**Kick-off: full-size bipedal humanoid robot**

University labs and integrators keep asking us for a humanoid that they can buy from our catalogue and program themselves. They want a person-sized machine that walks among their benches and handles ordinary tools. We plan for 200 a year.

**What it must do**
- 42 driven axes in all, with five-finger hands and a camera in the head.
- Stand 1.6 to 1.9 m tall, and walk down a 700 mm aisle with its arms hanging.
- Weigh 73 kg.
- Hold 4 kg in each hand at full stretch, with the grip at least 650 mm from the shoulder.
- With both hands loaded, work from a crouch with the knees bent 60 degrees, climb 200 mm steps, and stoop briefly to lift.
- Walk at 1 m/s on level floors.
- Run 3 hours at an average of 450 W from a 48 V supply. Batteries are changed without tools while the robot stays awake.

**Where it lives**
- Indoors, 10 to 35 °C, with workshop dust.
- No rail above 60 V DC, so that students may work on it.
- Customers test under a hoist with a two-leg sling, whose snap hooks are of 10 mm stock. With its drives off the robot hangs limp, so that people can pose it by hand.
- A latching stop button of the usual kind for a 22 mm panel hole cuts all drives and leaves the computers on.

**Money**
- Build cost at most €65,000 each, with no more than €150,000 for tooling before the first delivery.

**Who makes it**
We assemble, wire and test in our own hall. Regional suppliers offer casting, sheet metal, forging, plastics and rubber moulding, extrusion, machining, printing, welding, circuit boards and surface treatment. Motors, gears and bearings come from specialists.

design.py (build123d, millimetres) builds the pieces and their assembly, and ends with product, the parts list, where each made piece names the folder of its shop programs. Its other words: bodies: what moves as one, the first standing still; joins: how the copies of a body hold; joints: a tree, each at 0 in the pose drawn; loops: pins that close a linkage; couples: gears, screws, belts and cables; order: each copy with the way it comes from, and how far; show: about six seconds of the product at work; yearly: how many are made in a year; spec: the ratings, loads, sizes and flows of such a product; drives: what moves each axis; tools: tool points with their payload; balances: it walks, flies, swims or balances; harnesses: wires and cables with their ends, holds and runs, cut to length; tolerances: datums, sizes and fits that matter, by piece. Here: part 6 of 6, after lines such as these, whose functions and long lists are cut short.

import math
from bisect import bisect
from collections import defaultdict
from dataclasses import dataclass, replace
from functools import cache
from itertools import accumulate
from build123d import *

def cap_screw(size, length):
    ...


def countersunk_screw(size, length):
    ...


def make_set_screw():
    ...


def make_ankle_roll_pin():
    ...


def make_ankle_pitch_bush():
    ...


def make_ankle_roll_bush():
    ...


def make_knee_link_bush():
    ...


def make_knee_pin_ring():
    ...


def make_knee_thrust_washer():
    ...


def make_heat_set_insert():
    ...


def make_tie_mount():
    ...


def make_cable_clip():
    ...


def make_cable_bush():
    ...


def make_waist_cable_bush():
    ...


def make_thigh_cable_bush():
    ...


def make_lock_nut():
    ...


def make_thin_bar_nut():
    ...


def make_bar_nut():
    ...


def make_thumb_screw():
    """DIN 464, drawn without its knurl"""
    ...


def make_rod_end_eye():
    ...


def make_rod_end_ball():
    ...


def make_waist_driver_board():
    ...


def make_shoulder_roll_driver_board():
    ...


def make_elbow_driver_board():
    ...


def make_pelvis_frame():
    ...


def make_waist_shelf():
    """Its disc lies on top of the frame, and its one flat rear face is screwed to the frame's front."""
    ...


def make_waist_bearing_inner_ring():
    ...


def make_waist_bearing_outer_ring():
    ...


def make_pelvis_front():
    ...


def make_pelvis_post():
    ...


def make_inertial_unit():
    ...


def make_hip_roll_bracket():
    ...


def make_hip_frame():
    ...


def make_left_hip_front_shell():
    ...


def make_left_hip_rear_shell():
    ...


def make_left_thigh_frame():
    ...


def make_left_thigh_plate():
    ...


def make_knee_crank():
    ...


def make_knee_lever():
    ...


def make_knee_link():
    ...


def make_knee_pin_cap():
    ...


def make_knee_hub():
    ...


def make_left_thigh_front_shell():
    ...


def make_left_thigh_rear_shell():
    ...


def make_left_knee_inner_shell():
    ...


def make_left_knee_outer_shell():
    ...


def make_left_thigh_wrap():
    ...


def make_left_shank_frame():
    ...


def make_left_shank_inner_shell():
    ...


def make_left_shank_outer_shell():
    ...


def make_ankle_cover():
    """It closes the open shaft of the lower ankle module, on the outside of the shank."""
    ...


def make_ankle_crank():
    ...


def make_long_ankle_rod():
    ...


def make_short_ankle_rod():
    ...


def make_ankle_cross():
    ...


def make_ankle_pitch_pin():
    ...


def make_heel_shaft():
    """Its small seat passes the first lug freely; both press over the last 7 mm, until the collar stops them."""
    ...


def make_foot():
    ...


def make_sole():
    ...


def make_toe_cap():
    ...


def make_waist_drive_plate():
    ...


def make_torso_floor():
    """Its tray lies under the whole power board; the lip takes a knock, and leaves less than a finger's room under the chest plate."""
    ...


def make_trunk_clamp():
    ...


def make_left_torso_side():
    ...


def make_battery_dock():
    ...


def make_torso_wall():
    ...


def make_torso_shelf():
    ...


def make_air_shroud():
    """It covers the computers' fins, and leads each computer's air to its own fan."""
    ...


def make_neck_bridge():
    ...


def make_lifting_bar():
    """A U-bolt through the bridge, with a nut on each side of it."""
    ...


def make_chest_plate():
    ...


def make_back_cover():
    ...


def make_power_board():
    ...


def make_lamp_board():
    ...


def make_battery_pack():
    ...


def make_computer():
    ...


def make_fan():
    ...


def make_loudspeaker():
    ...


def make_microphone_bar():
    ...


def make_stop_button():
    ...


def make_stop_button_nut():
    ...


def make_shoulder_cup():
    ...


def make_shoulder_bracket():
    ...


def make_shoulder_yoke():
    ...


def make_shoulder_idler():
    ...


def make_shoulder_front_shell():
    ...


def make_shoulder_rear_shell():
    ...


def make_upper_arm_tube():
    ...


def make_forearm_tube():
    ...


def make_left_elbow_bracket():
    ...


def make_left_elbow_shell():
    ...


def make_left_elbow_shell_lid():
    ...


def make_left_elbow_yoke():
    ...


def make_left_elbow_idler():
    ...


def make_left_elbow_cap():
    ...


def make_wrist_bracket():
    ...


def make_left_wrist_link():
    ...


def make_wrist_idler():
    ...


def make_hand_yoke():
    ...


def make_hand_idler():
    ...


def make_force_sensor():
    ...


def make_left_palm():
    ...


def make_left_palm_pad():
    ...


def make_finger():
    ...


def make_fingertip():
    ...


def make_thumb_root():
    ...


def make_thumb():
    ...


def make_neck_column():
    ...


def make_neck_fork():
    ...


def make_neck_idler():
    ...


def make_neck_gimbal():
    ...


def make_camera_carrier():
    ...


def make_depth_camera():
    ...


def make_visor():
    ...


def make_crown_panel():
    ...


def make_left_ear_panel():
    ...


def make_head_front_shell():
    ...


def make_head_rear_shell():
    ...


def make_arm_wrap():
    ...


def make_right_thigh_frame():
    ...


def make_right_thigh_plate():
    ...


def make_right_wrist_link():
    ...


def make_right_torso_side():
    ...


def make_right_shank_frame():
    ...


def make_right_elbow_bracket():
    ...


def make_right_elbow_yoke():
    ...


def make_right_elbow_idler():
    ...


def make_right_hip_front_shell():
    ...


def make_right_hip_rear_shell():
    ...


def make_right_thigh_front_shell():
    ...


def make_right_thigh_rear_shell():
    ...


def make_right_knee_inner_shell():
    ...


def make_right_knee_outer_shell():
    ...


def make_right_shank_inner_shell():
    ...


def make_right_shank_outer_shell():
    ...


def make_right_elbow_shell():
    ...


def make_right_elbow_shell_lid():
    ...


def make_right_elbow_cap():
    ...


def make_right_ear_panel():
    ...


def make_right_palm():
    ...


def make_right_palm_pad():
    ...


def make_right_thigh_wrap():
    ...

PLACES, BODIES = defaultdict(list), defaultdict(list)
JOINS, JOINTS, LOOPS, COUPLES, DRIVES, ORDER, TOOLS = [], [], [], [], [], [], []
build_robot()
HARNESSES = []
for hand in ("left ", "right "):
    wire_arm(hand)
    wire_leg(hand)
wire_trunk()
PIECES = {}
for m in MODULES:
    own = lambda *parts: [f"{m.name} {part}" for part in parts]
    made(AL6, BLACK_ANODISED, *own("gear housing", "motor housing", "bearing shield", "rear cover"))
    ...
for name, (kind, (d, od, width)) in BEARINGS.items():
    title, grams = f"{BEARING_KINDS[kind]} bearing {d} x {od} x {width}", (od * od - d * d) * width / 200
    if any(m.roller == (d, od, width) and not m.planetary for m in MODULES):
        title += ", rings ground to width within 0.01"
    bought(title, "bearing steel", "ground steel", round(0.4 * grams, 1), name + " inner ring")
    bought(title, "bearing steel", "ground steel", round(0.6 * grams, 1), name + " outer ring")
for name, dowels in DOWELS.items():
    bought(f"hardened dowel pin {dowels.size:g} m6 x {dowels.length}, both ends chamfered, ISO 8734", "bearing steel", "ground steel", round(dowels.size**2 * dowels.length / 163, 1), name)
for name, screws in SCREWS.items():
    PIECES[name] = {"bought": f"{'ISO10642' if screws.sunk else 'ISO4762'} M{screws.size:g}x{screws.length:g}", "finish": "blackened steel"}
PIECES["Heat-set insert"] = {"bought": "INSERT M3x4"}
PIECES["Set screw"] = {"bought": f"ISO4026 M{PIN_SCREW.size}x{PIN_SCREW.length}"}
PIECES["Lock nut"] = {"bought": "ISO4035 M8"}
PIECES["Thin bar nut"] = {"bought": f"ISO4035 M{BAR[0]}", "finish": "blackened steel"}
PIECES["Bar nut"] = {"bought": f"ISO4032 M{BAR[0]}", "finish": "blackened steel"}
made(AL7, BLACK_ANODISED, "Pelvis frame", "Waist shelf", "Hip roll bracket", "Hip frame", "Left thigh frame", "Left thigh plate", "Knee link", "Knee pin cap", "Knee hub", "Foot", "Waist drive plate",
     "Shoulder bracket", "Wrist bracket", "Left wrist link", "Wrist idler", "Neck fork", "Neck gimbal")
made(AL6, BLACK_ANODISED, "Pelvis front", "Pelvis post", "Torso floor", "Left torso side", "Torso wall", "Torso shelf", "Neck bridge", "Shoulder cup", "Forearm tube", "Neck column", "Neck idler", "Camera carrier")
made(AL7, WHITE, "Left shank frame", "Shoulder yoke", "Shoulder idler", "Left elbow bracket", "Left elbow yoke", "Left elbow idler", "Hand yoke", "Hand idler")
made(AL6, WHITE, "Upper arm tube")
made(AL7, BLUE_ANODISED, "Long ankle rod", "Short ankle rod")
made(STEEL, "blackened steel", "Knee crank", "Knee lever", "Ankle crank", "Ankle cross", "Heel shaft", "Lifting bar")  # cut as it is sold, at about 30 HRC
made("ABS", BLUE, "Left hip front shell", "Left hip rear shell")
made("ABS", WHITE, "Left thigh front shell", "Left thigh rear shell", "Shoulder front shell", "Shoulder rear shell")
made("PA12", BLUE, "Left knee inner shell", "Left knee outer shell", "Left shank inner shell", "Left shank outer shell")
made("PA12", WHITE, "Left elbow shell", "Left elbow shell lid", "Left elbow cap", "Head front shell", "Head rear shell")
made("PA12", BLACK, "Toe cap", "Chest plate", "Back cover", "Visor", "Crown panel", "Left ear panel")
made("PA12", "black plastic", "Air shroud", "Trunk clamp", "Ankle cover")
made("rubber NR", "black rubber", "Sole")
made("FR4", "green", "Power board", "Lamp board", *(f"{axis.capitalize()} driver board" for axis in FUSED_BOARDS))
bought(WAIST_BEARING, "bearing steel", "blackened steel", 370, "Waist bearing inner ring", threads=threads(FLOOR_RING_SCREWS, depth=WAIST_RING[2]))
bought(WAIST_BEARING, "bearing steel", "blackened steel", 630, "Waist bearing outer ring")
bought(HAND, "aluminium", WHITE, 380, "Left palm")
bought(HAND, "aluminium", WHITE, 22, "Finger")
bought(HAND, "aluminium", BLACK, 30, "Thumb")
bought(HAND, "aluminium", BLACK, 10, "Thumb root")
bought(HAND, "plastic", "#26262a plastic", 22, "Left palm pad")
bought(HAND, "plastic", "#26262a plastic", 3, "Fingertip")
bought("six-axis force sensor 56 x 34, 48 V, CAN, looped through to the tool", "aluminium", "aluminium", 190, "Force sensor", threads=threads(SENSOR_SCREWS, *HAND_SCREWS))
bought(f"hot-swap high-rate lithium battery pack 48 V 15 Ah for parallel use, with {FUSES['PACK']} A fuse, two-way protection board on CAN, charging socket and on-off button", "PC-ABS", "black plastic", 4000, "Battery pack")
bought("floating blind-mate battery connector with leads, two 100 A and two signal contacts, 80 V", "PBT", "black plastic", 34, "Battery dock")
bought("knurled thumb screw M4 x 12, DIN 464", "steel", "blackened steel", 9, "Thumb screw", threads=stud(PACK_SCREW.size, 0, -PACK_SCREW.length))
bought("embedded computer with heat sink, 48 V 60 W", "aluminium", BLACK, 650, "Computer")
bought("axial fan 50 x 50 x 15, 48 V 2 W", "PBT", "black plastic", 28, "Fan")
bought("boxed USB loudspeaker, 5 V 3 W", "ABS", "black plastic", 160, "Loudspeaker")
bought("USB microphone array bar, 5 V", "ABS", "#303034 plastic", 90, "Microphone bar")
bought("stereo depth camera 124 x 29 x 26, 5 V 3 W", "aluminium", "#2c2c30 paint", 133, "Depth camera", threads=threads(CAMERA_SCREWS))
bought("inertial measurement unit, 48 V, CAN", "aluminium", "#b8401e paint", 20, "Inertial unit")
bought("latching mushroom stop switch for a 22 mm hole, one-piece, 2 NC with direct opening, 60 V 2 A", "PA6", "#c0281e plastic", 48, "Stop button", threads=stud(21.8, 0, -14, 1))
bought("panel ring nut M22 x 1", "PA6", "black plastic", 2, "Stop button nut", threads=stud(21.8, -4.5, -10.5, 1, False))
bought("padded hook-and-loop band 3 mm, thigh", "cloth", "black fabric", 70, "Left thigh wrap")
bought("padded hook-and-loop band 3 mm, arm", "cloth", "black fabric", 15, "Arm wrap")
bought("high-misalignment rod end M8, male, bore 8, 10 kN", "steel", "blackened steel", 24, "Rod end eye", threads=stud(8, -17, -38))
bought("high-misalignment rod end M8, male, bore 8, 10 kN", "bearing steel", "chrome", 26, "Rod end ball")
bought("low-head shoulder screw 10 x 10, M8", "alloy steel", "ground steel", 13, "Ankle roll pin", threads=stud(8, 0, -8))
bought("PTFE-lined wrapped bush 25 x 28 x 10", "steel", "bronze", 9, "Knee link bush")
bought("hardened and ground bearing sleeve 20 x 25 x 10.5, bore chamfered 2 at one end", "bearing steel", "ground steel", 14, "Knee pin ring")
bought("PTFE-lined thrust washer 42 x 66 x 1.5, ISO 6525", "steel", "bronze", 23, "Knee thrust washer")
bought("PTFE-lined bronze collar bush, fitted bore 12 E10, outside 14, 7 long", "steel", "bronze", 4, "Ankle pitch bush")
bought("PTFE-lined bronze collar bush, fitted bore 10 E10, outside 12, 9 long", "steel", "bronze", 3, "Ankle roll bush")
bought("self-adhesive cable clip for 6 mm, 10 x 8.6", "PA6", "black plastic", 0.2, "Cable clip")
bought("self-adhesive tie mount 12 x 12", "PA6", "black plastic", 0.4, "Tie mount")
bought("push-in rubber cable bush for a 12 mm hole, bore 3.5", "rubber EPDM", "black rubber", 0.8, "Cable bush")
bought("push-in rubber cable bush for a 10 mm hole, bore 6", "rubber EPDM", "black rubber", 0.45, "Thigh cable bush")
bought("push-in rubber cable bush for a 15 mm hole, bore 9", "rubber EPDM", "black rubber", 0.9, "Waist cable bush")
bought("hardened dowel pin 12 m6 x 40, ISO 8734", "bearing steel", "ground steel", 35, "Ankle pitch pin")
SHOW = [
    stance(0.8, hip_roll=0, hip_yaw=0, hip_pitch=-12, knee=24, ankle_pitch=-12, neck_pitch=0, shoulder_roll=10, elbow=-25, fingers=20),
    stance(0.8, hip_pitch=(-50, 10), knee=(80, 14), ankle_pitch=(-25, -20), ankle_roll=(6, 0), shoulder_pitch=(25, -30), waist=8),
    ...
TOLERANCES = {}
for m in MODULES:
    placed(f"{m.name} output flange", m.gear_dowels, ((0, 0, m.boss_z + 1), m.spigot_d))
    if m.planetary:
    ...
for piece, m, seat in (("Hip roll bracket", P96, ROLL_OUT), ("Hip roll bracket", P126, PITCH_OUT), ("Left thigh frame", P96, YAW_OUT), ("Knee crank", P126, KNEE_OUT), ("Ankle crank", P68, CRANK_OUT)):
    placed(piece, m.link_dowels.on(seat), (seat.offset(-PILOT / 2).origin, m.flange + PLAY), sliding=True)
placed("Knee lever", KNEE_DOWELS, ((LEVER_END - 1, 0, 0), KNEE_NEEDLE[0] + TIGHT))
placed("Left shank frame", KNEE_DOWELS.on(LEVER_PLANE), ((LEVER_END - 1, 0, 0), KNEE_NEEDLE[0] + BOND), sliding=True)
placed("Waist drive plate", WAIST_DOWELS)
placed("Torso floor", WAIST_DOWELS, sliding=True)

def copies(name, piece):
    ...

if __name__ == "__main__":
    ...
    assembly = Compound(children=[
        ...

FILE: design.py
        *copies("Countersunk screw M5x18", countersunk_screw(5, 18)),  # Countersunk screw M5x18
        *copies("Cap screw M5x18", cap_screw(5, 18)),  # Cap screw M5x18
        *copies("Cap screw M4x16", cap_screw(4, 16)),  # Cap screw M4x16
        *copies("Cap screw M3x22", cap_screw(3, 22)),  # Cap screw M3x22
        *copies("Countersunk screw M3x30", countersunk_screw(3, 30)),  # Countersunk screw M3x30
        *copies("Cap screw M4x12", cap_screw(4, 12)),  # Cap screw M4x12
        *copies("Countersunk screw M4x14", countersunk_screw(4, 14)),  # Countersunk screw M4x14
        *copies("Countersunk screw M3x8", countersunk_screw(3, 8)),  # Countersunk screw M3x8
        *copies("Countersunk screw M4x12", countersunk_screw(4, 12)),  # Countersunk screw M4x12
        *copies("Countersunk screw M3x40", countersunk_screw(3, 40)),  # Countersunk screw M3x40
        *copies("Cap screw M3x16", cap_screw(3, 16)),  # Cap screw M3x16
        *copies("Cap screw M4x10", cap_screw(4, 10)),  # Cap screw M4x10
        *copies("Cap screw M3x6", cap_screw(3, 6)),  # Cap screw M3x6
        *copies("Cap screw M3x30", cap_screw(3, 30)),  # Cap screw M3x30
        *copies("Cap screw M5x16", cap_screw(5, 16)),  # Cap screw M5x16
        *copies("Heat-set insert", make_heat_set_insert()),  # Heat-set insert
        *copies("Set screw", make_set_screw()),  # Set screw
        *copies("Lock nut", make_lock_nut()),  # Lock nut
        *copies("Thin bar nut", make_thin_bar_nut()),  # Thin bar nut
        *copies("Bar nut", make_bar_nut()),  # Bar nut
        *copies("Pelvis frame", make_pelvis_frame()),  # Pelvis frame
        *copies("Waist shelf", make_waist_shelf()),  # Waist shelf
        *copies("Hip roll bracket", make_hip_roll_bracket()),  # Hip roll bracket
        *copies("Hip frame", make_hip_frame()),  # Hip frame
        *copies("Left thigh frame", make_left_thigh_frame()),  # Left thigh frame
        *copies("Right thigh frame", make_right_thigh_frame()),  # Right thigh frame
        *copies("Left thigh plate", make_left_thigh_plate()),  # Left thigh plate
        *copies("Right thigh plate", make_right_thigh_plate()),  # Right thigh plate
        *copies("Knee crank", make_knee_crank()),  # Knee crank
        *copies("Knee lever", make_knee_lever()),  # Knee lever
        *copies("Knee link", make_knee_link()),  # Knee link
        *copies("Knee pin cap", make_knee_pin_cap()),  # Knee pin cap
        *copies("Knee hub", make_knee_hub()),  # Knee hub
        *copies("Ankle crank", make_ankle_crank()),  # Ankle crank
        *copies("Foot", make_foot()),  # Foot
        *copies("Shoulder bracket", make_shoulder_bracket()),  # Shoulder bracket
        *copies("Wrist bracket", make_wrist_bracket()),  # Wrist bracket
        *copies("Left wrist link", make_left_wrist_link()),  # Left wrist link
        *copies("Right wrist link", make_right_wrist_link()),  # Right wrist link
        *copies("Wrist idler", make_wrist_idler()),  # Wrist idler
        *copies("Neck fork", make_neck_fork()),  # Neck fork
        *copies("Neck gimbal", make_neck_gimbal()),  # Neck gimbal
        *copies("Pelvis front", make_pelvis_front()),  # Pelvis front
        *copies("Pelvis post", make_pelvis_post()),  # Pelvis post
        *copies("Torso floor", make_torso_floor()),  # Torso floor
        *copies("Left torso side", make_left_torso_side()),  # Left torso side
        *copies("Right torso side", make_right_torso_side()),  # Right torso side
        *copies("Torso wall", make_torso_wall()),  # Torso wall
        *copies("Torso shelf", make_torso_shelf()),  # Torso shelf
        *copies("Neck bridge", make_neck_bridge()),  # Neck bridge
        *copies("Shoulder cup", make_shoulder_cup()),  # Shoulder cup
        *copies("Forearm tube", make_forearm_tube()),  # Forearm tube
        *copies("Neck column", make_neck_column()),  # Neck column
        *copies("Neck idler", make_neck_idler()),  # Neck idler
        *copies("Camera carrier", make_camera_carrier()),  # Camera carrier
        *copies("Left shank frame", make_left_shank_frame()),  # Left shank frame
        *copies("Right shank frame", make_right_shank_frame()),  # Right shank frame
        *copies("Shoulder yoke", make_shoulder_yoke()),  # Shoulder yoke
        *copies("Shoulder idler", make_shoulder_idler()),  # Shoulder idler
        *copies("Left elbow bracket", make_left_elbow_bracket()),  # Left elbow bracket
        *copies("Right elbow bracket", make_right_elbow_bracket()),  # Right elbow bracket
        *copies("Left elbow yoke", make_left_elbow_yoke()),  # Left elbow yoke
        *copies("Right elbow yoke", make_right_elbow_yoke()),  # Right elbow yoke
        *copies("Left elbow idler", make_left_elbow_idler()),  # Left elbow idler
        *copies("Right elbow idler", make_right_elbow_idler()),  # Right elbow idler
        *copies("Hand yoke", make_hand_yoke()),  # Hand yoke
        *copies("Hand idler", make_hand_idler()),  # Hand idler
        *copies("Upper arm tube", make_upper_arm_tube()),  # Upper arm tube
        *copies("Long ankle rod", make_long_ankle_rod()),  # Long ankle rod
        *copies("Short ankle rod", make_short_ankle_rod()),  # Short ankle rod
        *copies("Ankle cross", make_ankle_cross()),  # Ankle cross
        *copies("Heel shaft", make_heel_shaft()),  # Heel shaft
        *copies("Lifting bar", make_lifting_bar()),  # Lifting bar
        *copies("Left hip front shell", make_left_hip_front_shell()),  # Left hip front shell
        *copies("Right hip front shell", make_right_hip_front_shell()),  # Right hip front shell
        *copies("Left hip rear shell", make_left_hip_rear_shell()),  # Left hip rear shell
        *copies("Right hip rear shell", make_right_hip_rear_shell()),  # Right hip rear shell
        *copies("Left thigh front shell", make_left_thigh_front_shell()),  # Left thigh front shell
        *copies("Right thigh front shell", make_right_thigh_front_shell()),  # Right thigh front shell
        *copies("Left thigh rear shell", make_left_thigh_rear_shell()),  # Left thigh rear shell
        *copies("Right thigh rear shell", make_right_thigh_rear_shell()),  # Right thigh rear shell
        *copies("Shoulder front shell", make_shoulder_front_shell()),  # Shoulder front shell
        *copies("Shoulder rear shell", make_shoulder_rear_shell()),  # Shoulder rear shell
        *copies("Shoulder roll driver board", make_shoulder_roll_driver_board()),  # Shoulder roll driver board
        *copies("Left knee inner shell", make_left_knee_inner_shell()),  # Left knee inner shell
        *copies("Right knee inner shell", make_right_knee_inner_shell()),  # Right knee inner shell
        *copies("Left knee outer shell", make_left_knee_outer_shell()),  # Left knee outer shell
        *copies("Right knee outer shell", make_right_knee_outer_shell()),  # Right knee outer shell
        *copies("Left shank inner shell", make_left_shank_inner_shell()),  # Left shank inner shell
        *copies("Right shank inner shell", make_right_shank_inner_shell()),  # Right shank inner shell
        *copies("Left shank outer shell", make_left_shank_outer_shell()),  # Left shank outer shell
        *copies("Right shank outer shell", make_right_shank_outer_shell()),  # Right shank outer shell
        *copies("Left elbow shell", make_left_elbow_shell()),  # Left elbow shell
        *copies("Right elbow shell", make_right_elbow_shell()),  # Right elbow shell
        *copies("Left elbow shell lid", make_left_elbow_shell_lid()),  # Left elbow shell lid
        *copies("Right elbow shell lid", make_right_elbow_shell_lid()),  # Right elbow shell lid
        *copies("Left elbow cap", make_left_elbow_cap()),  # Left elbow cap
        *copies("Right elbow cap", make_right_elbow_cap()),  # Right elbow cap
        *copies("Head front shell", make_head_front_shell()),  # Head front shell
        *copies("Head rear shell", make_head_rear_shell()),  # Head rear shell
        *copies("Toe cap", make_toe_cap()),  # Toe cap
        *copies("Chest plate", make_chest_plate()),  # Chest plate
        *copies("Back cover", make_back_cover()),  # Back cover
        *copies("Visor", make_visor()),  # Visor
        *copies("Crown panel", make_crown_panel()),  # Crown panel
        *copies("Left ear panel", make_left_ear_panel()),  # Left ear panel
        *copies("Right ear panel", make_right_ear_panel()),  # Right ear panel
        *copies("Sole", make_sole()),  # Sole
        *copies("Power board", make_power_board()),  # Power board
        *copies("Lamp board", make_lamp_board()),  # Lamp board
        *copies("Left palm", make_left_palm()),  # Left palm
        *copies("Right palm", make_right_palm()),  # Right palm
        *copies("Finger", make_finger()),  # Finger
        *copies("Thumb", make_thumb()),  # Thumb
        *copies("Thumb root", make_thumb_root()),  # Thumb root
        *copies("Left palm pad", make_left_palm_pad()),  # Left palm pad
        *copies("Right palm pad", make_right_palm_pad()),  # Right palm pad
        *copies("Fingertip", make_fingertip()),  # Fingertip
        *copies("Force sensor", make_force_sensor()),  # Force sensor
        *copies("Battery pack", make_battery_pack()),  # Battery pack
        *copies("Battery dock", make_battery_dock()),  # Battery dock
        *copies("Thumb screw", make_thumb_screw()),  # Thumb screw
        *copies("Computer", make_computer()),  # Computer
        *copies("Fan", make_fan()),  # Fan
        *copies("Loudspeaker", make_loudspeaker()),  # Loudspeaker
        *copies("Microphone bar", make_microphone_bar()),  # Microphone bar
        *copies("Depth camera", make_depth_camera()),  # Depth camera
        *copies("Inertial unit", make_inertial_unit()),  # Inertial unit
        *copies("Stop button", make_stop_button()),  # Stop button
        *copies("Stop button nut", make_stop_button_nut()),  # Stop button nut
        *copies("Left thigh wrap", make_left_thigh_wrap()),  # Left thigh wrap
        *copies("Right thigh wrap", make_right_thigh_wrap()),  # Right thigh wrap
        *copies("Arm wrap", make_arm_wrap()),  # Arm wrap
        *copies("Rod end eye", make_rod_end_eye()),  # Rod end eye
        *copies("Rod end ball", make_rod_end_ball()),  # Rod end ball
        *copies("Ankle roll pin", make_ankle_roll_pin()),  # Ankle roll pin
        *copies("Knee link bush", make_knee_link_bush()),  # Knee link bush
        *copies("Knee pin ring", make_knee_pin_ring()),  # Knee pin ring
        *copies("Knee thrust washer", make_knee_thrust_washer()),  # Knee thrust washer
        *copies("Ankle pitch bush", make_ankle_pitch_bush()),  # Ankle pitch bush
        *copies("Ankle roll bush", make_ankle_roll_bush()),  # Ankle roll bush
        *copies("Tie mount", make_tie_mount()),  # Tie mount
        *copies("Cable bush", make_cable_bush()),  # Cable bush
        *copies("Cable clip", make_cable_clip()),  # Cable clip
        *copies("Thigh cable bush", make_thigh_cable_bush()),  # Thigh cable bush
        *copies("Waist cable bush", make_waist_cable_bush()),  # Waist cable bush
        *copies("Waist driver board", make_waist_driver_board()),  # Waist driver board
        *copies("Waist drive plate", make_waist_drive_plate()),  # Waist drive plate
        *copies("Waist bearing inner ring", make_waist_bearing_inner_ring()),  # Waist bearing inner ring
        *copies("Waist bearing outer ring", make_waist_bearing_outer_ring()),  # Waist bearing outer ring
        *copies("Ankle pitch pin", make_ankle_pitch_pin()),  # Ankle pitch pin
        *copies("Ankle cover", make_ankle_cover()),  # Ankle cover
        *copies("Trunk clamp", make_trunk_clamp()),  # Trunk clamp
        *copies("Air shroud", make_air_shroud()),  # Air shroud
        *copies("Elbow driver board", make_elbow_driver_board()),  # Elbow driver board
    ])

product = {
    "name": "Full-size bipedal humanoid robot",
    "yearly": 200,
    "pieces": PIECES,
    "bodies": dict(BODIES),
    "joins": JOINS,
    "joints": JOINTS,
    "loops": LOOPS,
    "couples": COUPLES,
    "drives": DRIVES,
    "tools": TOOLS,
    "harnesses": HARNESSES,
    "order": ORDER,
    "show": SHOW,
    "balances": True,
    "tolerances": TOLERANCES,
    "spec": {"grams": 73000, "volts": 48, "watts": 450, "run_hours": 3},
}
